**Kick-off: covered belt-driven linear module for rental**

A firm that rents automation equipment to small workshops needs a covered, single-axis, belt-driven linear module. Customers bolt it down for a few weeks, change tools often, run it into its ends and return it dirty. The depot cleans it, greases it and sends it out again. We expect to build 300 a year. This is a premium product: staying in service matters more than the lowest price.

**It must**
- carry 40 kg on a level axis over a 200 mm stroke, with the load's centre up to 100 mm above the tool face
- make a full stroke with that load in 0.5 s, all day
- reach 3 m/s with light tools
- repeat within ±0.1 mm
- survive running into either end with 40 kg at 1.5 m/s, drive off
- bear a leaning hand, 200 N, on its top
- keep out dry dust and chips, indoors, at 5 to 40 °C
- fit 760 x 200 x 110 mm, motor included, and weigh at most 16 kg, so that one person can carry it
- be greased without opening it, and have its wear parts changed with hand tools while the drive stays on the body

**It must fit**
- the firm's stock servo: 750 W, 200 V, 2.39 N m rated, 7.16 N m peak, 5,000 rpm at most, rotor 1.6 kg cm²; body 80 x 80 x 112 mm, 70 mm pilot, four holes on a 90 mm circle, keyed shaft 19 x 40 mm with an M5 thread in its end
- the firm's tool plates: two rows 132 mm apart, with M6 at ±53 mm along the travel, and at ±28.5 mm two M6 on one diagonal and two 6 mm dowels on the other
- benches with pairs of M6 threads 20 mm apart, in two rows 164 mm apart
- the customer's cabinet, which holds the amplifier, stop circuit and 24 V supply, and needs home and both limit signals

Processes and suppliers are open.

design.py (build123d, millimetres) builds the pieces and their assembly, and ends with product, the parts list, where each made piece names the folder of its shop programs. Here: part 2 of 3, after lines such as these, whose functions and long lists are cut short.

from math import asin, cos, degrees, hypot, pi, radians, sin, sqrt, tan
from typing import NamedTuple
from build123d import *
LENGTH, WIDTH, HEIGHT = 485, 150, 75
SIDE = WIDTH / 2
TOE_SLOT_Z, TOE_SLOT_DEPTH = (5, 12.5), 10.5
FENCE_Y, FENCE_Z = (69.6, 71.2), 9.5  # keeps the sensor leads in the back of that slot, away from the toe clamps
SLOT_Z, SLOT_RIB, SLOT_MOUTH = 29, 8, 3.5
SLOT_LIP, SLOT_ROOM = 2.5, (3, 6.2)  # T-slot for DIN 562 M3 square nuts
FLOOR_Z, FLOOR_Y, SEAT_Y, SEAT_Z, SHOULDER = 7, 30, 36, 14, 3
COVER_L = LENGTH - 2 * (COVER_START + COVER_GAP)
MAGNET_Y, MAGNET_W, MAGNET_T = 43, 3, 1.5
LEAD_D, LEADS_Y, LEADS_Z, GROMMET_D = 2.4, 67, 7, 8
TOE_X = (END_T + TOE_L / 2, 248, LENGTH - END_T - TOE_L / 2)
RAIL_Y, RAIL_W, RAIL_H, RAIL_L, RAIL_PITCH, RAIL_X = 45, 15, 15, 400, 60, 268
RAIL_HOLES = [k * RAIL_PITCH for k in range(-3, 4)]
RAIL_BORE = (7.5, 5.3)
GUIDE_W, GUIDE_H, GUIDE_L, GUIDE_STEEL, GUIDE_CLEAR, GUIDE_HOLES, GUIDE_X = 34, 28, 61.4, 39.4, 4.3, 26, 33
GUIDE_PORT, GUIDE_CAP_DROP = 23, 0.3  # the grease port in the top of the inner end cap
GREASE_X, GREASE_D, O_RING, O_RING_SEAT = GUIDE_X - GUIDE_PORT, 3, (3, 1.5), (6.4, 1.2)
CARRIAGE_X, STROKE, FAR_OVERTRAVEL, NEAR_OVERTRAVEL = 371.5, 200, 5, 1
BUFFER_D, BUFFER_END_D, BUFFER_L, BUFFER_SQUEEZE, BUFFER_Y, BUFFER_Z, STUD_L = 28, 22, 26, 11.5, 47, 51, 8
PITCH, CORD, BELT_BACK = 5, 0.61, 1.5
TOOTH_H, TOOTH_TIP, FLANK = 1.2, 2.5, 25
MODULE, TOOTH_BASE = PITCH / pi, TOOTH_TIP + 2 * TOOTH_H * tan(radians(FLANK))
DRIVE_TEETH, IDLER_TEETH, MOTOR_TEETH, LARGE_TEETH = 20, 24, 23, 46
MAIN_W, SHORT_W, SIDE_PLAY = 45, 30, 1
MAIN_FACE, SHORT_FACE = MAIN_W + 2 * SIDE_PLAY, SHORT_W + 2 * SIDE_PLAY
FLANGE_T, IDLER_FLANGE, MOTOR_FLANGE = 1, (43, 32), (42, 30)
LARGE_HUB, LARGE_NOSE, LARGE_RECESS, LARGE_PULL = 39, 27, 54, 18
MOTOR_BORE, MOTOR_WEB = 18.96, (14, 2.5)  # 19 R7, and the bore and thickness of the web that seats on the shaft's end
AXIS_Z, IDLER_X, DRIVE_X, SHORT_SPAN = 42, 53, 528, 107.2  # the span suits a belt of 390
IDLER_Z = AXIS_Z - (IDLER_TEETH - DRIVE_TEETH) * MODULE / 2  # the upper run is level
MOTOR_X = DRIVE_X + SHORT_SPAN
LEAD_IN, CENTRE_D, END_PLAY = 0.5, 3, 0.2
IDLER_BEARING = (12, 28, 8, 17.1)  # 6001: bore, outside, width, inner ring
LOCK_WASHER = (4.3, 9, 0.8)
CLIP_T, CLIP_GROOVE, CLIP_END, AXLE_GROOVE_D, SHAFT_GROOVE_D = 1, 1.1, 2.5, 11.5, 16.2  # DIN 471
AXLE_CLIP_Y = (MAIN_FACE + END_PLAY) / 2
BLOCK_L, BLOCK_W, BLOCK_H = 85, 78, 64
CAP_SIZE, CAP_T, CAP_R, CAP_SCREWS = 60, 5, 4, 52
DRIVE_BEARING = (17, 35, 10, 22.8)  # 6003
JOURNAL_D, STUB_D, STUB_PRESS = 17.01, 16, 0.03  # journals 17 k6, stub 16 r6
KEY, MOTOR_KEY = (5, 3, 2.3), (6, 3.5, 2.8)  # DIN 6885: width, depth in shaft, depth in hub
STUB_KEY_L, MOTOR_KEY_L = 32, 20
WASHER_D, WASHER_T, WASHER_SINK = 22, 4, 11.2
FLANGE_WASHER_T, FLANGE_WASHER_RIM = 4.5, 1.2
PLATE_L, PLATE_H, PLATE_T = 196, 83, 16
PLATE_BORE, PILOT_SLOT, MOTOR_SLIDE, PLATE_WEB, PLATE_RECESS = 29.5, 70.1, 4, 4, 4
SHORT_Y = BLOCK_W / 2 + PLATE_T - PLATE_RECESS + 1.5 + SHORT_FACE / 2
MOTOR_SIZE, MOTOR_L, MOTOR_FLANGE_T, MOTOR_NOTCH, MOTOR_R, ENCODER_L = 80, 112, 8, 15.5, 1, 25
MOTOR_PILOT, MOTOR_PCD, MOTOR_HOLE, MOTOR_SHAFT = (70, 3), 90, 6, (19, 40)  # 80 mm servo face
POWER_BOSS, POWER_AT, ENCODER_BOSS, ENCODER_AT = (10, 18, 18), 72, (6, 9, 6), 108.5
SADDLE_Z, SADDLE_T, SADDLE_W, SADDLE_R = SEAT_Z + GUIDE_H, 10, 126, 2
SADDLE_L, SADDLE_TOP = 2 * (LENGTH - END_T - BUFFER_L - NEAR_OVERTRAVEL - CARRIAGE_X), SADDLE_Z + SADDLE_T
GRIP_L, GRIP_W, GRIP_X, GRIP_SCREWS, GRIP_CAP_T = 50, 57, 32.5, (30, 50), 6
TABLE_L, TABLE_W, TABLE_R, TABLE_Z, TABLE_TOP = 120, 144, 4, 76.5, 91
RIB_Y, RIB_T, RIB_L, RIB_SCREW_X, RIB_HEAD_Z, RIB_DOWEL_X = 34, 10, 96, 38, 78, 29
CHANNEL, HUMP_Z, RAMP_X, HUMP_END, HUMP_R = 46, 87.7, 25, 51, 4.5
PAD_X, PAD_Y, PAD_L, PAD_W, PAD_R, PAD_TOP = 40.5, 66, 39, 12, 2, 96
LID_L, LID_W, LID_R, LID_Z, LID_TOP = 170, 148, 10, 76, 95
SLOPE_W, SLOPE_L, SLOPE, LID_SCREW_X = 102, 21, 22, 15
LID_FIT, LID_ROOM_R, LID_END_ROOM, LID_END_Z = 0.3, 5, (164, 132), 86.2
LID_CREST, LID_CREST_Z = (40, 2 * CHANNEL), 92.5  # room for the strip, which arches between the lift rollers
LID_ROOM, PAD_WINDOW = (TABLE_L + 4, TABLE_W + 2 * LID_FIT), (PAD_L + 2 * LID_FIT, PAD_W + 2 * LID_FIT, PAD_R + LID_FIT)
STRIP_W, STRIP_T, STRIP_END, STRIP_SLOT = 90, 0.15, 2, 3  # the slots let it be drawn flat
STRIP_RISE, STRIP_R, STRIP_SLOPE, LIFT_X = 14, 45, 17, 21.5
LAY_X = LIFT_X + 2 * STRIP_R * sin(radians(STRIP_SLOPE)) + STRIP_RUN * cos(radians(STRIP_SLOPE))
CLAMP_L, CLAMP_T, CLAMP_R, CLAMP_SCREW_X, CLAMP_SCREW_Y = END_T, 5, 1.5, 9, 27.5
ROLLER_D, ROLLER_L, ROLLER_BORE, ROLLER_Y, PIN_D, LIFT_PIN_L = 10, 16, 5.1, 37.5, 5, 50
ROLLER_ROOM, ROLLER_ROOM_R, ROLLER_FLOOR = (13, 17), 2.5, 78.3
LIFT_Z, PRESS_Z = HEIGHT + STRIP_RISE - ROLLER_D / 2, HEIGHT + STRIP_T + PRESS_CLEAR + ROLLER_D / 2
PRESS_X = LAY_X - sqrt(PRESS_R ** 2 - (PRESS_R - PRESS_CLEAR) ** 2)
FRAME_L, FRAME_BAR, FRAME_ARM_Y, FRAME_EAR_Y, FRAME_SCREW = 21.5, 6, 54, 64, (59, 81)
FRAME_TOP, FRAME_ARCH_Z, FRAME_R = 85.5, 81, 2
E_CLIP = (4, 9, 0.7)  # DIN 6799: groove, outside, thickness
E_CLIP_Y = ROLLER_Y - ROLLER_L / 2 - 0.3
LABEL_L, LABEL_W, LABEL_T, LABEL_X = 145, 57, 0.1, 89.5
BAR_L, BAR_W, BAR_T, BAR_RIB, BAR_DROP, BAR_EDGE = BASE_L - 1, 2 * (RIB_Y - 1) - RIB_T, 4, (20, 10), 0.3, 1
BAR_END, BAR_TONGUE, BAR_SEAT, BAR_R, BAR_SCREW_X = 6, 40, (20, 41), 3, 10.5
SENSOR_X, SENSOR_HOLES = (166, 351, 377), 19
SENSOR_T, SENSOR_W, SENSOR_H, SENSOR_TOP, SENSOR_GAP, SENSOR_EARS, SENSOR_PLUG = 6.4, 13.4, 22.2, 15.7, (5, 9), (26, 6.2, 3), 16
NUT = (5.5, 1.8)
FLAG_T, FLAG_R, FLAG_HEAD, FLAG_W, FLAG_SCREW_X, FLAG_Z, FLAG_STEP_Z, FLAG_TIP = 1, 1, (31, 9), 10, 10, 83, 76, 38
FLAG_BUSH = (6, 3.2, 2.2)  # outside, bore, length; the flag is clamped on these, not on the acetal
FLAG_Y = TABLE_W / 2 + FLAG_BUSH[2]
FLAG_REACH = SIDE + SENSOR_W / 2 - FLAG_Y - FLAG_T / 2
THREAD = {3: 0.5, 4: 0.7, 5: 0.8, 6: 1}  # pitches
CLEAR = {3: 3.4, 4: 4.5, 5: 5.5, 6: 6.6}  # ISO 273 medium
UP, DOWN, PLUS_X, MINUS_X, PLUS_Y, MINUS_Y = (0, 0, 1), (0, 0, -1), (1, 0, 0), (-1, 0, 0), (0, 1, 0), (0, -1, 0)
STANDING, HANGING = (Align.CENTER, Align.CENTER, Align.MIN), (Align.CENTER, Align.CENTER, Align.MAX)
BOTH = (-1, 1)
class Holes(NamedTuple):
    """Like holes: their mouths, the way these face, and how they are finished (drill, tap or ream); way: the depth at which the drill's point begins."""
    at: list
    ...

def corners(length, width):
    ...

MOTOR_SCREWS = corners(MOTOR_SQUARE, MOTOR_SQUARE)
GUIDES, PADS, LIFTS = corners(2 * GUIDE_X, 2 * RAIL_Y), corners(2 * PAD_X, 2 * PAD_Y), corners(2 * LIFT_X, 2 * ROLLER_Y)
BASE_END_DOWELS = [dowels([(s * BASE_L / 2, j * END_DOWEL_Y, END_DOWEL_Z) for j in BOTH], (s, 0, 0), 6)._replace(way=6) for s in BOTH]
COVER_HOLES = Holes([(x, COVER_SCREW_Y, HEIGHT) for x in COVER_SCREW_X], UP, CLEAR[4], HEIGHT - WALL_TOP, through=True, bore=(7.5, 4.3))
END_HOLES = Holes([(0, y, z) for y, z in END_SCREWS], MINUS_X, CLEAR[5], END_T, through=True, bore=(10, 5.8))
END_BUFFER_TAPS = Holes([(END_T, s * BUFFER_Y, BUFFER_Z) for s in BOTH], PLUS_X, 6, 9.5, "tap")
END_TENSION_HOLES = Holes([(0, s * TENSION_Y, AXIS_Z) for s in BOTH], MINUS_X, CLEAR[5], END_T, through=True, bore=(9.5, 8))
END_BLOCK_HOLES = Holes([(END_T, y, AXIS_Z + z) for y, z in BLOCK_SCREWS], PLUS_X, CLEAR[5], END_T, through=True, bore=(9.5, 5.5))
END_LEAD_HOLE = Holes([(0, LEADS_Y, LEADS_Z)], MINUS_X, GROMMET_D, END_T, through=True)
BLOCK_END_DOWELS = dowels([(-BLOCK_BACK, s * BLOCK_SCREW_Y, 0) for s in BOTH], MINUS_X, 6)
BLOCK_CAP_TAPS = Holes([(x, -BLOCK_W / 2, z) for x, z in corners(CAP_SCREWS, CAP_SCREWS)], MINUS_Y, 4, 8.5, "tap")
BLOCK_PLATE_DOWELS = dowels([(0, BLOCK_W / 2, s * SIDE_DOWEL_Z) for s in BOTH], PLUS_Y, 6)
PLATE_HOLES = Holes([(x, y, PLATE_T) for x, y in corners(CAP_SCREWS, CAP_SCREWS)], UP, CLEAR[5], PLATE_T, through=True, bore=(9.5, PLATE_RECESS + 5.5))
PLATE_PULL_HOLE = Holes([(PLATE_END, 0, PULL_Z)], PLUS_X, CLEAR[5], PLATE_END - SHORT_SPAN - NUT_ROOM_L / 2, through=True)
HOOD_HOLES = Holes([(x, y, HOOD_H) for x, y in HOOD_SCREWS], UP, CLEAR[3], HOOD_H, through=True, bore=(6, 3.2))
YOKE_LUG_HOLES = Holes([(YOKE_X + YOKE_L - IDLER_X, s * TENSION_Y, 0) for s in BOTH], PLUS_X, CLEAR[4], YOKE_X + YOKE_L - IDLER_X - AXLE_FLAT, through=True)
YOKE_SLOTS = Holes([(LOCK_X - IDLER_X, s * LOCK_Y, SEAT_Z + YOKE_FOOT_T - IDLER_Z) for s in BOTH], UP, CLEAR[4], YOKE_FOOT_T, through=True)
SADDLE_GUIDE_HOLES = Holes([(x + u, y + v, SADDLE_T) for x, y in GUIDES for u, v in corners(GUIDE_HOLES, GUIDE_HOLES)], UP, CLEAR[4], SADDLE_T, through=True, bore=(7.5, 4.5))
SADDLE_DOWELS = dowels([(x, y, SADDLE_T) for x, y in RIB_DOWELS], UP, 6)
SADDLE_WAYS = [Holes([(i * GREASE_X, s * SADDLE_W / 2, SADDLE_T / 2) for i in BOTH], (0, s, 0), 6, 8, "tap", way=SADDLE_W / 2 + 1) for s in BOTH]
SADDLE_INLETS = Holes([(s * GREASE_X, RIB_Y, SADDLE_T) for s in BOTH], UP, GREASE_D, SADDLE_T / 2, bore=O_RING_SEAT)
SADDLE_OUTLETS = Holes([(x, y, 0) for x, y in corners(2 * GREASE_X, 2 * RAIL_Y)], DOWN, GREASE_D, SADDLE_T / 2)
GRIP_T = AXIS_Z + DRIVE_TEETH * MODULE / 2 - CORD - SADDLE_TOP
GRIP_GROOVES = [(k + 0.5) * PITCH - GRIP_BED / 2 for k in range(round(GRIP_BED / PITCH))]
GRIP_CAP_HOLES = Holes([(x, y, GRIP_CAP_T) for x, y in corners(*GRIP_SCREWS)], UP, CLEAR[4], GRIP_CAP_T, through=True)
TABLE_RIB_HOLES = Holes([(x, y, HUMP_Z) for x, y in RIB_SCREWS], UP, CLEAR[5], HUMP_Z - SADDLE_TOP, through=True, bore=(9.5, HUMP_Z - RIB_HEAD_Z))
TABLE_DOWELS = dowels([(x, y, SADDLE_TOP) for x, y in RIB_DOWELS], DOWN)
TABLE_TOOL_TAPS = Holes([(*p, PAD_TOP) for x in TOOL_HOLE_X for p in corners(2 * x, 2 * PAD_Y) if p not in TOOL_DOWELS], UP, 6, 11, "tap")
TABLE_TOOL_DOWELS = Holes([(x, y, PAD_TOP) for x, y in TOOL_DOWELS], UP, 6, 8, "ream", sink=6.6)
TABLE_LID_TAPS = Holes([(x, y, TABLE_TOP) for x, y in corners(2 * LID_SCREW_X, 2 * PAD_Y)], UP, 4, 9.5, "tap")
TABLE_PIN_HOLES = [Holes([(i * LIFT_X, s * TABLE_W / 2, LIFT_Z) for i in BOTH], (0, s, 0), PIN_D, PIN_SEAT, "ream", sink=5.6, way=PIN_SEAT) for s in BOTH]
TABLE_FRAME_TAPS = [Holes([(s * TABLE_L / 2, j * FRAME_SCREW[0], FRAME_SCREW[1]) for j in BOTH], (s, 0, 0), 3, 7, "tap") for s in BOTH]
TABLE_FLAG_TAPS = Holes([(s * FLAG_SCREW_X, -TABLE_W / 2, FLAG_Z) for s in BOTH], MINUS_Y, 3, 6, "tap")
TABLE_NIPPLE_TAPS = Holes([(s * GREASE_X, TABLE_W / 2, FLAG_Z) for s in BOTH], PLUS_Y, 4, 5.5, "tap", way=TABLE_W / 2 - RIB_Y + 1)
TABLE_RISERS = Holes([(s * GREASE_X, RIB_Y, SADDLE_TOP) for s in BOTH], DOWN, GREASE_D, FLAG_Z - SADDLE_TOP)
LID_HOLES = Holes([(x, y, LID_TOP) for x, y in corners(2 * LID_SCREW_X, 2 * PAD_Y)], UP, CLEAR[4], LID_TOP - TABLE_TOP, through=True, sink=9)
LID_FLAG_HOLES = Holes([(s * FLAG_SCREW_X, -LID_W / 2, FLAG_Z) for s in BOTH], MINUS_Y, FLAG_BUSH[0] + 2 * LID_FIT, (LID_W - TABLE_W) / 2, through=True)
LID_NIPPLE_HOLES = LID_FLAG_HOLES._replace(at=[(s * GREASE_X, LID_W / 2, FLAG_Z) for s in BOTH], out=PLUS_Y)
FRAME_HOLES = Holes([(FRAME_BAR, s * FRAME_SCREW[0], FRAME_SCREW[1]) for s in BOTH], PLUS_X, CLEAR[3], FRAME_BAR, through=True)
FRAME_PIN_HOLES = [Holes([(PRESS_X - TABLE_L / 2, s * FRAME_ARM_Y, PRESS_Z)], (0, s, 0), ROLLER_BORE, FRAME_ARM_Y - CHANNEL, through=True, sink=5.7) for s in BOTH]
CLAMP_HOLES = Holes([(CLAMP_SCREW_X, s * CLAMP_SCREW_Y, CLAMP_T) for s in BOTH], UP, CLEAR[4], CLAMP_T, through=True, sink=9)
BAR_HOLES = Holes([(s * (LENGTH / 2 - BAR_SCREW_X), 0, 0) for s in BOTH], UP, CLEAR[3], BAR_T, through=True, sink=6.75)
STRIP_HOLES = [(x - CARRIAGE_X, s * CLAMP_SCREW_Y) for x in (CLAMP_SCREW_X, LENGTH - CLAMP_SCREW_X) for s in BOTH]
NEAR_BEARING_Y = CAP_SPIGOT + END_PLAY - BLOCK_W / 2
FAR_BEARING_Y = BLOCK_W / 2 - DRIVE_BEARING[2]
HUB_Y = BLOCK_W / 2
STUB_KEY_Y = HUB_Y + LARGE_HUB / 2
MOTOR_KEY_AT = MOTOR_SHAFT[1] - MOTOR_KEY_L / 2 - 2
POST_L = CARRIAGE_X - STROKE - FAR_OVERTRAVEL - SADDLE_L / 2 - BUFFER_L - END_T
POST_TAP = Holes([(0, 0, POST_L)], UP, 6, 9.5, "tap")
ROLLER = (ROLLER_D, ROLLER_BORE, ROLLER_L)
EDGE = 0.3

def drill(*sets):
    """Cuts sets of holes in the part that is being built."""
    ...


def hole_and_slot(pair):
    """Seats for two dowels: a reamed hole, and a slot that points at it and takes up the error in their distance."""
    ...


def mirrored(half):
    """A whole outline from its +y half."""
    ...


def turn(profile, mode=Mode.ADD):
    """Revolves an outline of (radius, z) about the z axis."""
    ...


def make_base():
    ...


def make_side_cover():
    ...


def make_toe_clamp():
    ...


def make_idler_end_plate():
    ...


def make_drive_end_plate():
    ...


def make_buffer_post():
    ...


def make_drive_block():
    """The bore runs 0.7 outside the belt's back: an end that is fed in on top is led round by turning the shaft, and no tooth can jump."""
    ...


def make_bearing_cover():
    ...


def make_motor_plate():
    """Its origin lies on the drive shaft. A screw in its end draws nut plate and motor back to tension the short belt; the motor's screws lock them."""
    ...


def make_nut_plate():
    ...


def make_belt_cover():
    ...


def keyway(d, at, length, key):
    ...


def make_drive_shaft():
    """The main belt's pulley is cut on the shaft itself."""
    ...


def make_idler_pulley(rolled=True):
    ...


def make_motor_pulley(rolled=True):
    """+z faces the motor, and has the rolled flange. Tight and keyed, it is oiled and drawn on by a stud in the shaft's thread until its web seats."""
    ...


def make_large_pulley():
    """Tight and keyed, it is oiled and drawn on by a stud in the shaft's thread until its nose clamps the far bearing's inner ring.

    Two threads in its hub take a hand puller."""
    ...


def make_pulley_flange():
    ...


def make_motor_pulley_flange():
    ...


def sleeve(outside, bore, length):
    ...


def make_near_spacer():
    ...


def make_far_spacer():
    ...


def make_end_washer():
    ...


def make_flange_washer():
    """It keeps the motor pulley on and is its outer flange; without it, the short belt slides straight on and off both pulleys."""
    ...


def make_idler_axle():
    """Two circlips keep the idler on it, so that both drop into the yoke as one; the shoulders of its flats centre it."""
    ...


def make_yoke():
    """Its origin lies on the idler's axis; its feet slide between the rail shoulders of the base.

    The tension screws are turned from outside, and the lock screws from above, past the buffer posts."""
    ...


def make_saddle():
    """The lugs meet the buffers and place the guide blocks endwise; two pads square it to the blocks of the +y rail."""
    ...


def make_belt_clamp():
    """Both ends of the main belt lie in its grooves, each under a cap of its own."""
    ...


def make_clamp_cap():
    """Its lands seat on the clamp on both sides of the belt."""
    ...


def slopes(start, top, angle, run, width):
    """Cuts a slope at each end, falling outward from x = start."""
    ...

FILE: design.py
def make_table():
    """Two ribs pass down between the side covers; the strip runs over the hump, between the walls that carry the pads."""
    with BuildPart() as table:
        with BuildSketch(Plane.XY.offset(TABLE_Z)):
            RectangleRounded(TABLE_L, TABLE_W, TABLE_R)
            with Locations([(s * (HUMP_END + TABLE_L / 4), 0) for s in BOTH]):
                RectangleRounded(TABLE_L / 2, 2 * CHANNEL, HUMP_R, mode=Mode.SUBTRACT)
        extrude(amount=TABLE_TOP - TABLE_Z)
        with Locations([(0, s * RIB_Y, SADDLE_TOP) for s in BOTH]):
            Box(RIB_L, RIB_T, TABLE_Z - SADDLE_TOP, align=STANDING)
        with BuildSketch(Plane.XY.offset(TABLE_TOP)):
            with Locations(PADS):
                RectangleRounded(PAD_L, PAD_W, PAD_R)
            RectangleRounded(TABLE_L, TABLE_W, TABLE_R, mode=Mode.INTERSECT)
        extrude(amount=PAD_TOP - TABLE_TOP)
        with Locations((0, 0, HUMP_Z)):
            Box(TABLE_L, 2 * CHANNEL, TABLE_TOP - HUMP_Z, align=STANDING, mode=Mode.SUBTRACT)
        slopes(RAMP_X, HUMP_Z, STRIP_SLOPE, TABLE_L / 2 - RAMP_X, 2 * CHANNEL)
        with BuildSketch(Plane.XY.offset(ROLLER_FLOOR)):
            with Locations(LIFTS):
                RectangleRounded(*ROLLER_ROOM, ROLLER_ROOM_R)
        extrude(amount=HUMP_Z - ROLLER_FLOOR, mode=Mode.SUBTRACT)
        drill(TABLE_RIB_HOLES, TABLE_TOOL_TAPS, TABLE_TOOL_DOWELS, TABLE_LID_TAPS, TABLE_FLAG_TAPS, *TABLE_PIN_HOLES, *TABLE_FRAME_TAPS)
        drill(TABLE_NIPPLE_TAPS, TABLE_RISERS)
        hole_and_slot(TABLE_DOWELS)
    return table.part


def make_carriage_cover():
    with BuildPart() as cover:
        with BuildSketch(Plane.XY.offset(LID_Z)):
            RectangleRounded(LID_L, LID_W, LID_R)
        extrude(amount=LID_TOP - LID_Z)
        with BuildSketch(Plane.XY.offset(TABLE_TOP)):
            with Locations(PADS):
                RectangleRounded(*PAD_WINDOW)
        extrude(amount=LID_TOP - TABLE_TOP, mode=Mode.SUBTRACT)
        slopes(LID_L / 2 - SLOPE_L, LID_TOP, SLOPE, SLOPE_L, SLOPE_W)
        with BuildSketch(Plane.XY.offset(LID_Z)):
            RectangleRounded(*LID_ROOM, LID_ROOM_R)
        extrude(amount=TABLE_TOP - LID_Z, mode=Mode.SUBTRACT)
        with BuildSketch(Plane.XY.offset(LID_Z)):
            RectangleRounded(*LID_END_ROOM, LID_ROOM_R)
        extrude(amount=LID_END_Z - LID_Z, mode=Mode.SUBTRACT)
        with BuildSketch(Plane.XY.offset(TABLE_TOP)):
            RectangleRounded(*LID_CREST, LID_ROOM_R)
        extrude(amount=LID_CREST_Z - TABLE_TOP, mode=Mode.SUBTRACT)
        drill(LID_HOLES, LID_FLAG_HOLES, LID_NIPPLE_HOLES)
    return cover.part


def frame_plan():
    half = [(FRAME_EAR_Y, 0), (FRAME_EAR_Y, FRAME_BAR), (FRAME_ARM_Y, FRAME_BAR), (FRAME_ARM_Y, FRAME_L), (CHANNEL, FRAME_L), (CHANNEL, FRAME_BAR)]
    return [(x, y) for y, x in reversed(mirrored(half))]


def make_roller_frame():
    """x = 0 lies on the table's end; the strip passes under the bar and then under the rollers."""
    with BuildPart() as frame:
        with BuildSketch(Plane.XY.offset(LID_Z)) as plan:
            Polygon(*frame_plan(), align=None)
            fillet([v for v in plan.vertices() if v.X == FRAME_BAR and abs(v.Y) < FRAME_EAR_Y], FRAME_R)
        extrude(amount=FRAME_TOP - LID_Z)
        with Locations((FRAME_L / 2, 0, LID_Z)):
            Box(FRAME_L, 2 * CHANNEL, FRAME_ARCH_Z - LID_Z, align=STANDING, mode=Mode.SUBTRACT)
        drill(FRAME_HOLES, *FRAME_PIN_HOLES)
    return frame.part


def make_roller():
    return sleeve(*ROLLER)


def pin_profile():
    r, groove, inner = PIN_D / 2, E_CLIP[0] / 2, E_CLIP_Y - E_CLIP[2] - 0.05
    half = [(r, inner), (groove, inner), (groove, E_CLIP_Y), (r, E_CLIP_Y), (r, FRAME_ARM_Y - LEAD_IN), (r - LEAD_IN, FRAME_ARM_Y), (0, FRAME_ARM_Y)]
    return [(x, -z) for x, z in reversed(half)] + half


def make_roller_pin():
    with BuildPart() as pin:
        turn(pin_profile())
    return pin.part


def make_dust_strip():
    """As it lies in the module: x = 0 is the middle of the carriage, which lifts it."""
    def edge(t):
        lean = Vector(sin(radians(STRIP_SLOPE)), cos(radians(STRIP_SLOPE)))
        crest, trough = Vector(LIFT_X, STRIP_RISE - STRIP_R), Vector(LAY_X, STRIP_R)
        points = [Vector(LIFT_X, STRIP_RISE + t), crest + lean * (STRIP_R + t), trough - lean * (STRIP_R - t), Vector(LAY_X, t)]
        for s, end in ((-1, STRIP_END), (1, LENGTH - STRIP_END)):
            a, b, c, d = [(s * p.X, p.Y) for p in points]
            Line((0, STRIP_RISE + t), a)
            RadiusArc(a, b, s * (STRIP_R + t))
            Line(b, c)
            RadiusArc(c, d, -s * (STRIP_R - t))
            Line(d, (end - CARRIAGE_X, t))

    with BuildPart() as strip:
        with BuildSketch(Plane.XZ):
            with BuildLine():
                edge(0)
                edge(STRIP_T)
                for end in (STRIP_END, LENGTH - STRIP_END):
                    Line((end - CARRIAGE_X, 0), (end - CARRIAGE_X, STRIP_T))
            make_face()
        extrude(amount=STRIP_W / 2, both=True)
        with BuildSketch():
            with Locations(STRIP_HOLES):
                SlotCenterToCenter(STRIP_SLOT, CLEAR[4])
        extrude(amount=STRIP_T, mode=Mode.SUBTRACT)
    return strip.part


def make_strip_bar():
    """z = 0 is its top. Its tongues lie in the end plates, and its rib passes between the belt clamp's screws."""
    with BuildPart() as bar:
        with BuildSketch():
            Rectangle(BAR_L, BAR_W)
            RectangleRounded(LENGTH - 2 * BAR_END, BAR_TONGUE, BAR_R)
        extrude(amount=-BAR_T)
        Box(BAR_L, *BAR_RIB, align=HANGING)
        top = bar.edges().filter_by(Axis.X).group_by(Axis.Z)[-1].sort_by(Axis.Y)
        fillet([top[0], top[-1]], BAR_EDGE)  # the strip bends over these
        drill(BAR_HOLES)
    return bar.part


def make_strip_clamp():
    with BuildPart() as clamp:
        Box(CLAMP_L, STRIP_W, CLAMP_T, align=(Align.MIN, Align.CENTER, Align.MIN))
        fillet(clamp.edges().group_by(Axis.Z)[-1].sort_by(Axis.X)[1:], CLAMP_R)
        drill(CLAMP_HOLES)
    return clamp.part


def make_label():
    with BuildPart() as label:
        Box(LABEL_L, LABEL_W, LABEL_T, align=STANDING)
    return label.part


def make_flag_bush():
    return sleeve(*FLAG_BUSH)


def make_flag():
    """y = 0 lies on the bushes and z = 0 on the screws; the blade steps out to the sensors' slots."""
    step, tip, t = FLAG_STEP_Z - FLAG_Z, FLAG_TIP - FLAG_Z, FLAG_T
    with BuildPart() as flag:
        with BuildSketch(Plane.YZ) as blade:
            Polygon((0, 0), (-t, 0), (-t, step + t), (-FLAG_REACH - t, step + t), (-FLAG_REACH - t, tip), (-FLAG_REACH, tip), (-FLAG_REACH, step), (0, step), align=None)
            for corner, r in (((-t, step + t), FLAG_R), ((-FLAG_REACH, step), FLAG_R), ((0, step), FLAG_R + t), ((-FLAG_REACH - t, step + t), FLAG_R + t)):
                fillet(blade.vertices().sort_by_distance(corner)[0], r)
        extrude(amount=FLAG_W / 2, both=True)
        with BuildSketch(Plane.XZ):
            RectangleRounded(*FLAG_HEAD, FLAG_R)
            with Locations([(s * FLAG_SCREW_X, 0) for s in BOTH]):
                Circle(CLEAR[3] / 2, mode=Mode.SUBTRACT)
        extrude(amount=t)
    return flag.part


# ---------------------------------------------------------------- bought parts

def rail_outline(play=0):
    w, h = RAIL_W / 2 + play, RAIL_H + play
    return mirrored([(w - 0.5, 0), (w, 0.5), (w, 5 + play), (w - 2, 7 + play), (w - 2, 9.5 - play), (w, 11.5 - play), (w, h - 1.5), (w - 1.5, h)])


def make_rail():
    with BuildPart() as rail:
        with BuildSketch(Plane.YZ):
            Polygon(*rail_outline(), align=None)
        extrude(amount=RAIL_L / 2, both=True)
        drill(Holes([(x, 0, RAIL_H) for x in RAIL_HOLES], UP, CLEAR[4], RAIL_H, through=True, bore=RAIL_BORE))
    return rail.part


GUIDE_TAPS = Holes([(x, y, GUIDE_H) for x, y in corners(GUIDE_HOLES, GUIDE_HOLES)], UP, 4, 5, "tap")
GUIDE_GREASE = Holes([(-GUIDE_PORT, 0, GUIDE_H)], UP, 2, GUIDE_H - RAIL_H, bore=O_RING_SEAT)


def make_guide_block():
    with BuildPart() as block:
        with Locations((0, 0, GUIDE_CLEAR)):
            Box(GUIDE_STEEL, GUIDE_W, GUIDE_H - GUIDE_CLEAR, align=STANDING)
            Box(GUIDE_L, GUIDE_W - 1, GUIDE_H - GUIDE_CLEAR - GUIDE_CAP_DROP, align=STANDING)  # ball return caps and end seals
        with BuildSketch(Plane.YZ):
            Polygon(*rail_outline(0.03), align=None)
        extrude(amount=GUIDE_L, both=True, mode=Mode.SUBTRACT)
        drill(GUIDE_TAPS, GUIDE_GREASE)
    return block.part


class Belt(NamedTuple):
    """An AT5 belt round a pulley at the origin and one at x = span. Lengths run anticlockwise along the cords, from -x."""
    first: int
    second: int
    span: float
    width: float
    phase: float

    def layout(self):
        r0, r1 = self.first * MODULE / 2, self.second * MODULE / 2
        lean = asin((r0 - r1) / self.span)
        return r0, r1, lean, r0 * (pi / 2 + lean), self.span * cos(lean), r1 * (pi / 2 - lean)

    def teeth(self):
        """Each tooth's place on the cords, and the angle of the outward normal there."""
        r0, r1, lean, wrap0, run, wrap1 = self.layout()
        half = wrap0 + run + wrap1
        count, places = round(2 * half / PITCH), []
        for k in range(count):
            s = self.phase + 2 * half * k / count
            side, s = (1, s) if s <= half else (-1, 2 * half - s)
            angle = pi + min(s, wrap0) / r0 + max(s - wrap0 - run, 0) / r1
            along = min(max(s - wrap0, 0), run)
            x, y = (self.span + r1 * cos(angle), r1 * sin(angle)) if along == run else (r0 * cos(angle) + along * cos(lean), r0 * sin(angle) + along * sin(lean))
            places.append((x, side * y, side * degrees(angle)))
        return places

    def meshing(self):
        """The angle of one tooth on each pulley."""
        return min(self.teeth())[2], max(self.teeth())[2]


MAIN_BELT = Belt(IDLER_TEETH, DRIVE_TEETH, hypot(DRIVE_X - IDLER_X, AXIS_Z - IDLER_Z), MAIN_W, 0)
MAIN_BELT = MAIN_BELT._replace(phase=(MAIN_BELT.layout()[3] + CARRIAGE_X + GRIP_GROOVES[0] - IDLER_X) % PITCH)
SHORT_BELT = Belt(LARGE_TEETH, MOTOR_TEETH, SHORT_SPAN, SHORT_W, 0)


def make_belt(belt):
    r0, r1, lean = belt.layout()[:3]
    back = BELT_BACK - CORD
    a, b = [Vector(x + (r + back) * sin(lean), (r + back) * cos(lean)) for x, r in ((0, r0), (belt.span, r1))]
    tooth = [(-CORD, -TOOTH_BASE / 2), (-CORD - TOOTH_H, -TOOTH_TIP / 2), (-CORD - TOOTH_H, TOOTH_TIP / 2), (-CORD, TOOTH_BASE / 2)]
    with BuildPart() as band:
        with BuildSketch():
            with BuildLine():
                Line(a, b)
                ThreePointArc(b, (belt.span + r1 + back, 0), (b.X, -b.Y))
                Line((b.X, -b.Y), (a.X, -a.Y))
                ThreePointArc((a.X, -a.Y), (-r0 - back, 0), a)
            make_face()
            Polygon(*[Vector(x, y) + Vector(p).rotate(Axis.Z, angle) for x, y, angle in belt.teeth() for p in tooth], align=None, mode=Mode.SUBTRACT)
        extrude(amount=belt.width / 2, both=True)
    return band.part


MOTOR_HOLES = Holes([(x, y, -MOTOR_FLANGE_T) for x, y in MOTOR_SCREWS], DOWN, MOTOR_HOLE, MOTOR_FLANGE_T, through=True)
ROTOR_TAP = Holes([(0, 0, MOTOR_SHAFT[1])], UP, 5, 12, "tap")


def make_motor_case():
    """z = 0 is the flange face; the lead outlets are on -x."""
    arm = MOTOR_SIZE - 2 * MOTOR_NOTCH
    with BuildPart() as case:
        with BuildSketch():
            RectangleRounded(MOTOR_SIZE, MOTOR_SIZE, MOTOR_R)
        extrude(amount=-MOTOR_FLANGE_T)
        Cylinder(MOTOR_PILOT[0] / 2, MOTOR_PILOT[1], align=STANDING)
        with BuildSketch() as section:
            Rectangle(MOTOR_SIZE, arm)
            Rectangle(arm, MOTOR_SIZE)
            fillet(section.vertices(), MOTOR_R)
        extrude(amount=-MOTOR_L)
        with BuildSketch(Plane.XY.offset(ENCODER_L - MOTOR_L)):  # seam of the encoder cover
            add(section.sketch)
            offset(amount=-0.4, mode=Mode.SUBTRACT)
        extrude(amount=0.5, mode=Mode.SUBTRACT)
        for (high, *size), at in ((POWER_BOSS, POWER_AT), (ENCODER_BOSS, ENCODER_AT)):
            with BuildSketch(Plane.YZ.offset(-MOTOR_SIZE / 2)):
                with Locations((0, -at)):
                    RectangleRounded(*size, MOTOR_R)
            extrude(amount=-high)
        with Locations((0, 0, MOTOR_PILOT[1])):
            Cylinder(MOTOR_SHAFT[0] / 2 + 0.03, ENCODER_AT - ENCODER_L, align=HANGING, mode=Mode.SUBTRACT)
        drill(MOTOR_HOLES)
    return case.part


def make_motor_rotor():
    with BuildPart() as rotor:
        with Locations((0, 0, MOTOR_SHAFT[1])):
            Cylinder((MOTOR_SHAFT[0] - 0.01) / 2, MOTOR_SHAFT[1] + ENCODER_AT - ENCODER_L - MOTOR_PILOT[1], align=HANGING)
        chamfer(rotor.edges().sort_by(Axis.Z)[-1], LEAD_IN)
        keyway(MOTOR_SHAFT[0], MOTOR_KEY_AT, MOTOR_KEY_L, MOTOR_KEY)
        drill(ROTOR_TAP)
    return rotor.part


def make_key(key, length):
    """DIN 6885 A; it lies along z, with its underside on x = 0."""
    with BuildPart() as part:
        with BuildSketch(Plane((0, 0, 0), x_dir=UP, z_dir=PLUS_X)):
            SlotOverall(length, key[0])
        extrude(amount=key[0])
    return part.part


def make_ring(bore, outside, width):
    with BuildPart() as ring:
        Cylinder(outside / 2, width, align=STANDING)
        Cylinder(bore / 2, width, align=STANDING, mode=Mode.SUBTRACT)
        chamfer(ring.edges().filter_by(GeomType.CIRCLE), EDGE)
    return ring.part


def make_bearing(bore, outside, width, inner):
    return make_ring(bore, inner, width), make_ring(inner + 0.6, outside, width)


def make_clip(groove, outside, thickness, mouth):
    with BuildPart() as clip:
        with BuildSketch():
            Circle(outside / 2)
            Circle(groove / 2, mode=Mode.SUBTRACT)
            Rectangle(outside, mouth, align=(Align.MIN, Align.CENTER), mode=Mode.SUBTRACT)
        extrude(amount=thickness)
    return clip.part


SOCKET_AF = {"cap": {3: 2.5, 4: 3, 5: 4}, "low": {3: 2, 4: 2.5, 5: 3}}


def shank(d, length):
    return [(0, -length), (0.38 * d, -length), (d / 2, 0.12 * d - length)]


def hex_socket(af, top, depth):
    with BuildSketch(Plane.XY.offset(top)) as socket:
        RegularPolygon(af / 2, 6, major_radius=False)
    extrude(socket.sketch, -depth, mode=Mode.SUBTRACT)


def make_cap_screw(d, length):
    head = {3: 5.5, 4: 7, 5: 8.5}[d] / 2  # ISO 4762
    with BuildPart() as screw:
        turn(shank(d, length) + [(d / 2, 0), (head, 0), (head, 0.9 * d), (head - 0.1 * d, d), (0, d)])
        hex_socket(SOCKET_AF["cap"][d], d, 0.55 * d)
    return screw.part


def make_button_screw(d, length):
    head, high = 0.95 * d, 0.55 * d  # ISO 7380
    with BuildPart() as screw:
        with BuildSketch(Plane.XZ):
            with BuildLine():
                Polyline((0.42 * d, high), (0, high), *shank(d, length), (d / 2, 0), (head, 0), (head, 0.08 * d))
                RadiusArc((head, 0.08 * d), (0.42 * d, high), -1.1 * d)
            make_face()
        revolve(axis=Axis.Z)
        hex_socket(SOCKET_AF["low"][d], high, 0.35 * d)
    return screw.part


def make_countersunk_screw(d, length):
    with BuildPart() as screw:  # ISO 10642
        turn(shank(d, length) + [(d / 2, -0.62 * d), (1.12 * d, 0), (0, 0)])
        hex_socket(SOCKET_AF["low"][d], 0, 0.44 * d)
    return screw.part


def make_set_screw(d, length):
    with BuildPart() as screw:  # ISO 4026
        turn(shank(d, length) + [(d / 2, 0), (0, 0)])
        hex_socket(d / 2, 0, d / 2)
    return screw.part


def make_dowel(d, length):
    with BuildPart() as pin:  # ISO 2338
        Cylinder(d / 2, length, align=STANDING)
        chamfer(pin.edges().filter_by(GeomType.CIRCLE), d / 10)
    return pin.part


PULL_TAP = Holes([(0, 0, LIFT_PIN_L)], UP, 3, 5, "tap")


def make_lift_pin():
    """It stops on the floor of its hole, and is drawn by its thread when a roller is changed."""
    with BuildPart() as pin:  # DIN 7979 D
        add(make_dowel(PIN_D, LIFT_PIN_L))
        drill(PULL_TAP)
    return pin.part


def make_o_ring(bore, cord):
    with BuildPart() as ring:
        Torus((bore + cord) / 2, cord / 2)
    return ring.part


NIPPLE_THREAD = 4


def make_grease_nipple():
    with BuildPart() as nipple:
        with BuildSketch():
            RegularPolygon(2.5, 6, major_radius=False)
        extrude(amount=4)
        turn([(0, -NIPPLE_THREAD), (2, -NIPPLE_THREAD), (2, 4), (1.5, 4), (1.5, 5.5), (2.2, 6.5), (1.2, 8), (0, 8)])
        Hole(0.6)
    return nipple.part


def make_slot_nut():
    with BuildPart() as nut:
        Box(NUT[0], NUT[0], NUT[1], align=STANDING)
        Hole(1.5)
    return nut.part


def make_sensor():
    """y = 0 is the mounting face and z = 0 the line of the screws."""
    against = (Align.CENTER, Align.MAX, Align.MAX)
    with BuildPart() as sensor:
        with Locations((0, 0, SENSOR_TOP)):
            Box(SENSOR_T, SENSOR_W, SENSOR_H, align=against)
        with Locations((0, -SENSOR_W / 2, SENSOR_TOP)):
            Box(SENSOR_T, *SENSOR_GAP, align=HANGING, mode=Mode.SUBTRACT)
        with Locations((0, -SENSOR_W / 2, SENSOR_TOP - SENSOR_H)):
            Box(SENSOR_T - 0.8, SENSOR_W - 0.6, SENSOR_PLUG, align=HANGING)  # keyed connector, with a sleeve over its solder lugs
        with BuildSketch(Plane.XZ):
            RectangleRounded(*SENSOR_EARS[:2], 1)
            with Locations([(s * SENSOR_HOLES / 2, 0) for s in BOTH]):
                Circle(1.6, mode=Mode.SUBTRACT)
        extrude(amount=SENSOR_EARS[2])
    return sensor.part


def make_grommet():
    """It is pushed in up to its flange, and grips the three sensor leads."""
    bore, outside, flange = 1.08 * LEAD_D, GROMMET_D / 2 + 0.1, GROMMET_D / 2 + 1
    with BuildPart() as grommet:
        turn([(bore, -8), (outside - 0.5, -8), (outside, -7), (outside, 0), (flange, 0), (flange, 1.5), (bore, 1.5)])
    return grommet.part


SENSOR_PLUG_SIZE = (10, 16, 5.6)


def make_sensor_plug():
    """It lies on z = 0; the lead enters at y = 0 and the mouth is at +y."""
    width, length, height = SENSOR_PLUG_SIZE
    with BuildPart() as plug:
        Box(width, length, height, align=(Align.CENTER, Align.MIN, Align.MIN))
        with Locations((0, length / 2, height)):
            Box(3, length / 2, 1.5, align=(Align.CENTER, Align.MIN, Align.MIN))  # latch and key
        with Locations([Plane((2.5 * k, length, height / 2), z_dir=PLUS_Y) for k in (-1, 0, 1)]):
            Cylinder(0.9, 6, align=HANGING, mode=Mode.SUBTRACT)
    return plug.part


PLUG_L, POWER_PLUG, ENCODER_PLUG = 24, 10, 9


def make_plug(size):
    """It lies on z = 0; the lead enters at y = 0 and the mouth is at +y."""
    with BuildPart() as plug:
        Box(size, PLUG_L, size, align=(Align.CENTER, Align.MIN, Align.MIN))
        with Locations((0, PLUG_L / 2, size)):
            Box(3, PLUG_L / 2, 1.5, align=(Align.CENTER, Align.MIN, Align.MIN))  # latch and key
        with Locations([Plane((x, PLUG_L, size / 2 + z), z_dir=PLUS_Y) for x, z in corners(4.2, 4.2)]):
            Cylinder(1.5, 8, align=HANGING, mode=Mode.SUBTRACT)
    return plug.part


def make_buffer():
    """A barrel that swells to 36 across at its full stroke; it is solid"""
    end, stud_r = BUFFER_END_D / 2, POST_TAP.d / 2
    with BuildPart() as buffer:
        with BuildSketch(Plane.XZ):
            with BuildLine():
                Polyline((end, BUFFER_L), (0, BUFFER_L), (0, -STUD_L), (stud_r, -STUD_L), (stud_r, 0), (end, 0))
                ThreePointArc((end, 0), (BUFFER_D / 2, BUFFER_L / 2), (end, BUFFER_L))
            make_face()
        revolve(axis=Axis.Z)
    return buffer.part


def make_magnet_strip():
    with BuildPart() as magnet:
        Box(COVER_L, MAGNET_W, MAGNET_T, align=HANGING)
    return magnet.part


# ---------------------------------------------------------------- assembly

def across(x, y, z=AXIS_Z, angle=0):
    """A place whose z axis lies across the module, toward +y."""
    return Plane((x, y, z), x_dir=PLUS_X, z_dir=PLUS_Y).location * Rot(0, 0, angle)


def copies(name, count, first=1):
    return [f"{name}-{k}" for k in range(first, first + count)]


def put(names, way, travel):
    return {"put": [names] if isinstance(names, str) else names, "from": list(way), "travel": travel}


def keyway_faces(place):
    return tuple(Plane(place).x_dir)


def threads(holes):
    return [{"male": False, "d": holes.d, "pitch": THREAD[holes.d], "from": list(p), "to": list(Vector(p) - Vector(holes.out) * holes.depth)} for p in holes.at]


def stud(d, length):
    return [{"male": True, "d": d, "pitch": THREAD[d], "from": [0, 0, 0], "to": [0, 0, -length]}]


def made(name, material, finish, **more):
    return {name: {"folder": name.lower().replace(" ", "_"), "material": material, "finish": finish, **more}}


if __name__ == "__main__":
    middle, carriage, half_turn = Pos(LENGTH / 2, 0, 0), Pos(CARRIAGE_X, 0, 0), (Rot(0, 0, 0), Rot(0, 0, 180))
    idler_end, drive_end = Pos(0, 0, 0), Pos(LENGTH, 0, 0) * half_turn[1]
    ends, sides = (idler_end, drive_end), [middle * r for r in half_turn]
    belt_lean = degrees(MAIN_BELT.layout()[2])
    idler_angle, drive_angle = [angle - belt_lean for angle in MAIN_BELT.meshing()]
    shaft, axle, over = across(DRIVE_X, 0, angle=drive_angle), across(IDLER_X, 0, IDLER_Z), Rot(180, 0, 0)
    idler = axle * Rot(0, 0, idler_angle)
    block, yoke, saddle = Pos(DRIVE_X, 0, AXIS_Z), Pos(IDLER_X, 0, IDLER_Z), carriage * Pos(0, 0, SADDLE_Z)
    cap, plate, hood = across(DRIVE_X, -BLOCK_W / 2), across(DRIVE_X, BLOCK_W / 2), across(DRIVE_X, BLOCK_W / 2 + PLATE_T)
    motor = across(MOTOR_X, BLOCK_W / 2)
    short_belt = SHORT_BELT._replace(phase=(drive_angle % (360 / LARGE_TEETH)) / 360 * LARGE_TEETH * PITCH)
    motor_angle = short_belt.meshing()[1]
    rotor, motor_pulley = across(MOTOR_X, BLOCK_W / 2, angle=motor_angle), across(MOTOR_X, SHORT_Y, angle=motor_angle) * over
    end_washer, flange_washer = shaft * Pos(0, 0, HUB_Y + LARGE_HUB), rotor * Pos(0, 0, MOTOR_SHAFT[1] + MOTOR_WEB[1])
    idler_bearings = [axle * Pos(0, 0, y) for y in (-MAIN_FACE / 2, MAIN_FACE / 2 - IDLER_BEARING[2])]
    rails = [Pos(RAIL_X, s * RAIL_Y, SEAT_Z) for s in BOTH]
    grip_caps = [carriage * Pos(s * GRIP_X, 0, SADDLE_TOP + GRIP_T) for s in BOTH]
    frames = [carriage * r * Pos(TABLE_L / 2, 0, 0) for r in half_turn]
    pins = [across(CARRIAGE_X + s * PRESS_X, 0, PRESS_Z) for s in (1, -1)]
    clamps = [p * Pos(0, 0, HEIGHT + STRIP_T) for p in ends]
    strip_bar = middle * Pos(0, 0, HEIGHT - BAR_DROP)
    posts = [idler_end * p for p in END_BUFFER_TAPS.seats()]
    sensor_screws = [Plane((x + s * SENSOR_HOLES / 2, -SIDE, SLOT_Z), x_dir=PLUS_X, z_dir=MINUS_Y).location for x in SENSOR_X for s in BOTH]
    flange_z = lambda face: (-face / 2 - FLANGE_T, face / 2)
    outlet_x = MOTOR_X - MOTOR_SIZE / 2
    power_plug, encoder_plug = (outlet_x - 16, 10, 0), (outlet_x - 5, 10, 0)  # between block and motor, their mouths toward the open side
    sensor_plugs = [(DRIVE_X + 16 - 13 * k, -12, 0) for k in range(3)]  # under the drive block, and drawn out by their leads to be plugged
    seals = [(x, y, -O_RING_SEAT[1] / 2) for x, y, _ in SADDLE_OUTLETS.at] + [(x, y, z - O_RING_SEAT[1] / 2) for x, y, z in SADDLE_INLETS.at]

    side_cover, toe_clamp, magnet, rail, guide_block = make_side_cover(), make_toe_clamp(), make_magnet_strip(), make_rail(), make_guide_block()

    post, buffer, strip_clamp, sensor, slot_nut = make_buffer_post(), make_buffer(), make_strip_clamp(), make_sensor(), make_slot_nut()
    clamp_cap, frame, roller, roller_pin = make_clamp_cap(), make_roller_frame(), make_roller(), make_roller_pin()
    idler_flange, flag_bush = make_pulley_flange(), make_flag_bush()
    o_ring, nipple, sensor_plug, axle_clip = make_o_ring(*O_RING), make_grease_nipple(), make_sensor_plug(), make_clip(AXLE_GROOVE_D, 15.5, CLIP_T, 2)
    (drive_inner, drive_outer), (idler_inner, idler_outer) = make_bearing(*DRIVE_BEARING), make_bearing(*IDLER_BEARING)
    m3x12, m3x40, m4x10, m4x12, m4x16, m4x20 = [make_cap_screw(*size) for size in ((3, 12), (3, 40), (4, 10), (4, 12), (4, 16), (4, 20))]
    m5x16, m5x20, m5x35 = [make_cap_screw(5, length) for length in (16, 20, 35)]
    button3x8, button4x12 = make_button_screw(3, 8), make_button_screw(4, 12)
    sunk3x8, sunk4x12, sunk5x16 = [make_countersunk_screw(*size) for size in ((3, 8), (4, 12), (5, 16))]
    set6x6, dowel, lift_pin, e_clip, washer = make_set_screw(6, 6), make_dowel(4, 12), make_lift_pin(), make_clip(*E_CLIP, 3.3), make_ring(*LOCK_WASHER)

    assembly = Compound(children=[
        middle * make_base(),  # Base-1
        *[p * side_cover for p in sides],  # Side cover
        *[p * Pos(0, MAGNET_Y, HEIGHT) * magnet for p in sides],  # Magnet strip
        *[p * q * m4x12 for p in sides for q in COVER_HOLES.seats()],  # Side cover screw
        *[Pos(x, 0, 0) * r * Pos(0, SIDE, 0) * toe_clamp for r in half_turn for x in TOE_X],  # Toe clamp
        *[middle * q * dowel for holes in BASE_END_DOWELS for q in holes.seats(holes.depth)],  # Base dowel
        idler_end * make_idler_end_plate(),  # Idler end plate-1
        drive_end * make_drive_end_plate(),  # Drive end plate-1
        *[p * q * m5x20 for p in ends for q in END_HOLES.seats()],  # End plate screw
        *[p * post for p in posts],  # Buffer post
        *[p * buffer for p in [p * Pos(0, 0, POST_L) for p in posts] + [drive_end * q for q in END_BUFFER_TAPS.seats()]],  # Buffer
        *[p * rail for p in rails],  # Rail
        *[p * Pos(x, 0, RAIL_H - RAIL_BORE[1]) * m4x16 for p in rails for x in RAIL_HOLES],  # Rail screw
        *[carriage * Pos(x, y, SEAT_Z) * half_turn[x < 0] * guide_block for x, y in GUIDES],  # Guide block
        yoke * make_yoke(),  # Yoke-1
        *[yoke * q * m4x16 for q in YOKE_SLOTS.seats(-LOCK_WASHER[2])],  # Yoke screw
        *[yoke * q * washer for q in YOKE_SLOTS.seats()],  # Yoke washer
        *[idler_end * q * m5x20 for q in END_TENSION_HOLES.seats()],  # Tension screw
        axle * make_idler_axle(),  # Idler axle-1
        *[axle * Pos(0, 0, y) * axle_clip for y in (-AXLE_CLIP_Y - CLIP_T, AXLE_CLIP_Y)],  # Axle circlip
        *[yoke * q * m4x16 for q in YOKE_LUG_HOLES.seats()],  # Axle screw
        *[p * idler_inner for p in idler_bearings],  # Idler bearing inner
        *[p * idler_outer for p in idler_bearings],  # Idler bearing outer
        idler * make_idler_pulley(),  # Idler pulley-1
        *[idler * Pos(0, 0, z) * idler_flange for z in flange_z(MAIN_FACE)],  # Pulley flange
        axle * Rot(0, 0, -belt_lean) * make_belt(MAIN_BELT),  # Main belt-1
        block * make_drive_block(),  # Drive block-1
        *[drive_end * q * m5x20 for q in END_BLOCK_HOLES.seats()],  # Block screw
        *[block * q * dowel for holes in (BLOCK_END_DOWELS, BLOCK_PLATE_DOWELS) for q in holes.seats(holes.depth)],  # Block dowel
        shaft * make_drive_shaft(),  # Drive shaft-1
        shaft * Pos(STUB_D / 2 - KEY[1], 0, STUB_KEY_Y) * make_key(KEY, STUB_KEY_L),  # Large pulley key-1
        shaft * Pos(0, 0, -MAIN_FACE / 2) * over * make_near_spacer(),  # Near spacer-1
        shaft * Pos(0, 0, MAIN_FACE / 2) * make_far_spacer(),  # Far spacer-1
        *[across(DRIVE_X, y) * drive_inner for y in (NEAR_BEARING_Y, FAR_BEARING_Y)],  # Drive bearing inner
        *[across(DRIVE_X, y) * drive_outer for y in (NEAR_BEARING_Y, FAR_BEARING_Y)],  # Drive bearing outer
        shaft * Pos(0, 0, NEAR_BEARING_Y - CLIP_T) * make_clip(SHAFT_GROOVE_D, 21, CLIP_T, 2),  # Shaft circlip-1
        cap * make_bearing_cover(),  # Bearing cover-1
        *[block * q * button4x12 for q in BLOCK_CAP_TAPS.seats(-CAP_T)],  # Bearing cover screw
        plate * make_motor_plate(),  # Motor plate-1
        *[plate * q * m5x16 for q in PLATE_HOLES.seats()],  # Motor plate screw
        shaft * Pos(0, 0, SHORT_Y) * make_large_pulley(),  # Large pulley-1
        end_washer * make_end_washer(),  # End washer-1
        flange_washer * make_flange_washer(),  # Flange washer-1
        *[p * sunk5x16 for p in (end_washer * Pos(0, 0, WASHER_T), flange_washer * Pos(0, 0, FLANGE_WASHER_T))],  # Shaft screw
        motor * make_motor_case(),  # Motor case-1
        rotor * make_motor_rotor(),  # Motor rotor-1
        plate * Pos(SHORT_SPAN, 0, PLATE_WEB) * make_nut_plate(),  # Nut plate-1
        plate * PLATE_PULL_HOLE.seats()[0] * make_button_screw(5, 20),  # Pull screw-1
        *[motor * q * m5x20 for q in MOTOR_HOLES.seats()],  # Motor screw
        rotor * Pos(MOTOR_SHAFT[0] / 2 - MOTOR_KEY[1], 0, MOTOR_KEY_AT) * make_key(MOTOR_KEY, MOTOR_KEY_L),  # Motor key-1
        motor_pulley * make_motor_pulley(),  # Motor pulley-1
        motor_pulley * Pos(0, 0, SHORT_FACE / 2) * make_motor_pulley_flange(),  # Motor pulley flange-1
        across(DRIVE_X, SHORT_Y) * make_belt(short_belt),  # Short belt-1
        hood * make_belt_cover(),  # Belt cover-1
        *[hood * q * m3x40 for q in HOOD_HOLES.seats()],  # Belt cover screw
        Pos(power_plug) * half_turn[1] * make_plug(POWER_PLUG),  # Power plug-1
        Pos(encoder_plug) * half_turn[1] * make_plug(ENCODER_PLUG),  # Encoder plug-1
        saddle * make_saddle(),  # Saddle-1
        *[saddle * q * m4x10 for q in SADDLE_GUIDE_HOLES.seats()],  # Saddle screw
        *[saddle * q * set6x6 for holes in SADDLE_WAYS for q in holes.seats()],  # Grease plug
        *[saddle * Pos(p) * o_ring for p in seals],  # O-ring
        *[saddle * q * dowel for q in SADDLE_DOWELS.seats(SADDLE_DOWELS.depth)],  # Saddle dowel
        carriage * Pos(0, 0, SADDLE_TOP) * make_belt_clamp(),  # Belt clamp-1
        *[p * clamp_cap for p in grip_caps],  # Clamp cap
        *[p * q * m4x20 for p in grip_caps for q in GRIP_CAP_HOLES.seats()],  # Belt clamp screw
        carriage * make_table(),  # Table-1
        *[carriage * q * m5x35 for q in TABLE_RIB_HOLES.seats()],  # Table screw
        *[carriage * q * nipple for q in TABLE_NIPPLE_TAPS.seats()],  # Grease nipple
        *[carriage * q * lift_pin for holes in TABLE_PIN_HOLES for q in holes.seats(LIFT_PIN_L)],  # Lift pin
        *[across(CARRIAGE_X + i * LIFT_X, s * ROLLER_Y - ROLLER_L / 2, LIFT_Z) * roller for s in BOTH for i in BOTH],  # Roller
        *[p * Pos(0, 0, s * ROLLER_Y - ROLLER_L / 2) * roller for p in pins for s in BOTH],  # Roller
        *[p * frame for p in frames],  # Roller frame
        *[p * roller_pin for p in pins],  # Roller pin
        *[p * Pos(0, 0, z) * Rot(0, 0, 90) * e_clip for p in pins for z in (-E_CLIP_Y, E_CLIP_Y - E_CLIP[2])],  # E-clip
        *[p * q * m3x12 for p in frames for q in FRAME_HOLES.seats()],  # Frame screw
        carriage * make_carriage_cover(),  # Carriage cover-1
        *[carriage * q * sunk4x12 for q in LID_HOLES.seats()],  # Carriage cover screw
        *[carriage * q * flag_bush for q in TABLE_FLAG_TAPS.seats()],  # Flag bush
        carriage * Pos(0, -FLAG_Y, FLAG_Z) * make_flag(),  # Flag-1
        *[carriage * q * button3x8 for q in TABLE_FLAG_TAPS.seats(-FLAG_BUSH[2] - FLAG_T)],  # Flag screw
        carriage * Pos(0, 0, HEIGHT) * make_dust_strip(),  # Dust strip-1
        strip_bar * make_strip_bar(),  # Strip bar-1
        *[strip_bar * q * sunk3x8 for q in BAR_HOLES.seats()],  # Strip bar screw
        *[p * strip_clamp for p in clamps],  # Strip clamp
        *[p * q * sunk4x12 for p in clamps for q in CLAMP_HOLES.seats()],  # Strip clamp screw
        Pos(LABEL_X, 0, HEIGHT + STRIP_T) * make_label(),  # Label-1
        *[Pos(x, -SIDE, SLOT_Z) * sensor for x in SENSOR_X],  # Sensor
        *[p * Pos(0, 0, SENSOR_EARS[2]) * button3x8 for p in sensor_screws],  # Sensor screw
        *[p * Pos(0, 0, -SLOT_LIP - NUT[1]) * slot_nut for p in sensor_screws],  # Slot nut
        drive_end * END_LEAD_HOLE.seats()[0] * make_grommet(),  # Grommet-1
        *[Pos(p) * half_turn[1] * sensor_plug for p in sensor_plugs],  # Sensor plug
    ])

    PLATE, PROFILE, ACETAL = "aluminium 6061-T6", "aluminium 6063-T6", "acetal (POM)"
    DARK, BLACK, BRIGHT, HARD = "#3d3d3b anodised aluminium", "#161616 anodised aluminium", "aluminium", "#6b6a62 anodised aluminium"
    GUIDE = "linear guide HGR15: 400 mm rail with two HGH15CA ball blocks"
    SERVO = "AC servo motor 80 mm, 750 W, 200 V, 2.39 N m at 3000 rpm, 5000 rpm at most, high-inertia rotor 1.6 kg cm2, 17-bit encoder"
    TORQUE, PEAK_TORQUE, TOP_RPM = 2.39, 7.16, 3600
    LEAD = DRIVE_TEETH * PITCH
    RATIO = LARGE_TEETH / MOTOR_TEETH
    thrust = lambda torque: round(0.94 * torque * RATIO * 2000 * pi / LEAD)  # N from the motor's N m; the belts lose 6 %
    power_y, encoder_y = BLOCK_W / 2 - POWER_AT + POWER_BOSS[2] / 2, BLOCK_W / 2 - ENCODER_AT
    lead = lambda d, *way: {"d": d, "finish": "black rubber", "through": [["frame", list(at), list(heading)] for at, heading in way]}
    group = lambda name, first, *steps: {"group": name, "steps": [{"put": first}, *steps]}
    bearing = lambda kind, k: [f"{kind} bearing inner-{k}", f"{kind} bearing outer-{k}"]

    def sensor_lead(x, k):
        """Over the fence into the slot, along it in a bundle of three, through the grommet, and in a slack loop to its plug."""
        (plug_x, plug_y, _), bend, high, low = sensor_plugs[k], 7.5, (FENCE_Z + TOE_SLOT_Z[1]) / 2, SENSOR_PLUG_SIZE[2] / 2
        _, y, z = Vector(0, -LEADS_Y, LEADS_Z) + Vector(0, 0, LEAD_D / sqrt(3)).rotate(Axis.X, (k - 1) * 120)
        start, radius = LENGTH + 2, bend + k * LEAD_D / 2
        out_x = start + bend + 2.5 * k
        loop = (plug_x - out_x) / 2
        return lead(LEAD_D, ((x, -SIDE - 0.3, high), PLUS_Y), ((x + bend, -LEADS_Y, high), PLUS_X), ((x + 3 * bend, y, z), PLUS_X),
                    ((start, y, z), PLUS_X), ((start + radius, y + radius, z), PLUS_Y), ((out_x, plug_y, low), PLUS_Y),
                    ((out_x + loop, plug_y + loop, low), PLUS_X), ((plug_x, plug_y, low), MINUS_Y))

    product = {
        "name": "Enclosed timing-belt linear module, 150 wide, 200 stroke",
        "yearly": 300,
        "pieces": {
            **made("Base", PROFILE, DARK), **made("Side cover", PROFILE, DARK), **made("Toe clamp", PROFILE, DARK),
            **made("Idler end plate", PLATE, DARK), **made("Drive end plate", PLATE, DARK),
            **made("Buffer post", PLATE, BRIGHT, threads=stud(POST_TAP.d, STUD_L) + threads(POST_TAP)),
            **made("Drive block", PLATE, DARK), **made("Bearing cover", PLATE, DARK), **made("Motor plate", PLATE, DARK), **made("Belt cover", PLATE, DARK),
            **made("Drive shaft", "steel C45", "blackened steel"), **made("Nut plate", PLATE, BRIGHT),
            **made("Idler pulley", PLATE, HARD, set=True), **made("Motor pulley", PLATE, HARD, set=True), **made("Large pulley", PLATE, HARD),
            **made("Pulley flange", "steel DC01", "zinc steel"), **made("Motor pulley flange", "steel DC01", "zinc steel"),
            **made("Near spacer", PLATE, BRIGHT), **made("Far spacer", PLATE, BRIGHT), **made("End washer", "stainless steel 303", "stainless steel"),
            **made("Flange washer", PLATE, BRIGHT), **made("Idler axle", "steel C45", "blackened steel"),
            **made("Yoke", PLATE, BRIGHT), **made("Saddle", PLATE, BRIGHT), **made("Belt clamp", PLATE, BRIGHT), **made("Clamp cap", PLATE, BRIGHT),
            **made("Table", PLATE, DARK), **made("Carriage cover", ACETAL, "#1b1b1b plastic"),
            **made("Roller frame", ACETAL, "white plastic"), **made("Roller", ACETAL, "white plastic"), **made("Roller pin", "stainless steel 303", "stainless steel"),
            **made("Strip bar", "steel C45", "blackened steel"),
            **made("Dust strip", "stainless spring steel 301", "#74726a stainless steel", flexible=True), **made("Strip clamp", PLATE, BLACK),
            **made("Flag", "stainless steel 304", "#74726a stainless steel"), **made("Flag bush", PLATE, BRIGHT),
            **made("Label", "PET", "white plastic", flexible=True),
            "Rail": {"bought": GUIDE, "material": "steel", "finish": "steel", "grams": 580},
            "Rail screw": {"bought": "ISO4762 M4x16", "material": "steel 12.9", "finish": "blackened steel"},  # class 12.9: stainless may yield when a tall load overruns
            "Guide block": {"bought": GUIDE, "material": "steel", "finish": "steel", "grams": 180, "threads": threads(GUIDE_TAPS)},
            "Main belt": {"bought": "timing belt AT5, 45 wide, 1060 long, polyurethane with steel cords", "material": "TPU", "finish": "#d8d6cc plastic", "grams": 160},
            "Short belt": {"bought": "endless timing belt 30 AT5/390, polyurethane with steel cords", "material": "TPU", "finish": "#d8d6cc plastic", "grams": 40},
            "Motor case": {"bought": SERVO, "finish": "#151515 paint", "grams": 2550},
            "Motor rotor": {"bought": SERVO, "material": "steel", "finish": "steel", "grams": 250, "threads": threads(ROTOR_TAP)},
            "Power plug": {"bought": "keyed motor plug, 4 poles, 250 V 15 A", "finish": "black plastic", "grams": 6},
            "Encoder plug": {"bought": "keyed encoder plug, 4 poles, shielded", "finish": "black plastic", "grams": 6},
            "Sensor": {"bought": "slot photo sensor EE-SX672, 24 V 35 mA, with keyed solder connector EE-1001-1 (L bridged to +)", "finish": "#2b2b2b plastic", "grams": 5},
            "Sensor plug": {"bought": "keyed wire-to-wire plug, 3 poles, 2.5 pitch, 250 V 3 A", "finish": "black plastic", "grams": 1},
            "Grommet": {"bought": "push-in cable grommet for an 8 mm hole", "material": "rubber NBR", "finish": "black rubber", "grams": 0.5},
            "Buffer": {"bought": "elastomer impact buffer TA28-12, 28 x 26, M6 stud, 12 mm stroke, 29 J, 38 J in an emergency", "material": "TPE", "finish": "black rubber",
                       "grams": 16, "threads": stud(POST_TAP.d, STUD_L)},
            "Grease nipple": {"bought": "grease nipple M4, straight", "material": "steel", "finish": "zinc steel", "grams": 1, "threads": stud(4, NIPPLE_THREAD)},
            "O-ring": {"bought": "ORING 3x1.5", "material": "rubber NBR", "finish": "black rubber"},
            "Lift pin": {"bought": "DIN 7979 D pull dowel 5 x 50, tapped M3", "material": "steel", "finish": "steel", "threads": threads(PULL_TAP)},
            "Magnet strip": {"bought": "flexible magnet strip 3 x 1.5, self-adhesive", "finish": "#2a2624 plastic", "grams": 8},
            "Slot nut": {"bought": "DIN 562 square nut M3", "material": "steel", "finish": "zinc steel", "grams": 0.3,
                         "threads": threads(Holes([(0, 0, NUT[1])], UP, 3, NUT[1]))},
            "Large pulley key": {"bought": "DIN 6885 A parallel key 5 x 5 x 32", "material": "steel", "finish": "steel"},
            "Motor key": {"bought": "DIN 6885 A parallel key 6 x 6 x 20", "material": "steel", "finish": "steel"},
            "Shaft circlip": {"bought": "DIN 471 circlip 17 x 1", "material": "spring steel", "finish": "blackened steel", "flexible": True},
            "Axle circlip": {"bought": "DIN 471 circlip 12 x 1", "material": "spring steel", "finish": "blackened steel", "flexible": True},
            **{name: {"bought": size, "finish": "steel"} for size, names in {  # the bearings are sealed and greased for life; the idler's have C3 clearance for their tight seats
                "BEARING 6003": ("Drive bearing inner", "Drive bearing outer"), "BEARING 6001": ("Idler bearing inner", "Idler bearing outer"),
                "ISO2338 4x12": ("Base dowel", "Block dowel", "Saddle dowel")}.items() for name in names},
            # Every screw goes in with medium threadlocker, which also seals the grease plugs; those that bear on acetal are only lightly tightened
            **{name: {"bought": size, "finish": "stainless steel"} for size, names in {
                "ISO4762 M3x12": ("Frame screw",), "ISO4762 M4x10": ("Saddle screw",), "ISO4762 M4x12": ("Side cover screw",),
                "ISO4762 M4x16": ("Yoke screw", "Axle screw"), "ISO4762 M4x20": ("Belt clamp screw",), "ISO4762 M5x16": ("Motor plate screw",),
                "ISO4762 M5x20": ("End plate screw", "Block screw", "Tension screw"), "ISO4762 M5x35": ("Table screw",),
                "ISO7380 M4x12": ("Bearing cover screw",), "ISO7380 M5x20": ("Pull screw",),
                "ISO10642 M3x8": ("Strip bar screw",), "ISO10642 M4x12": ("Carriage cover screw", "Strip clamp screw"), "ISO10642 M5x16": ("Shaft screw",),
                "ISO4026 M6x6": ("Grease plug",), "ISO7089 M4": ("Yoke washer",), "DIN6799 4": ("E-clip",)}.items() for name in names},
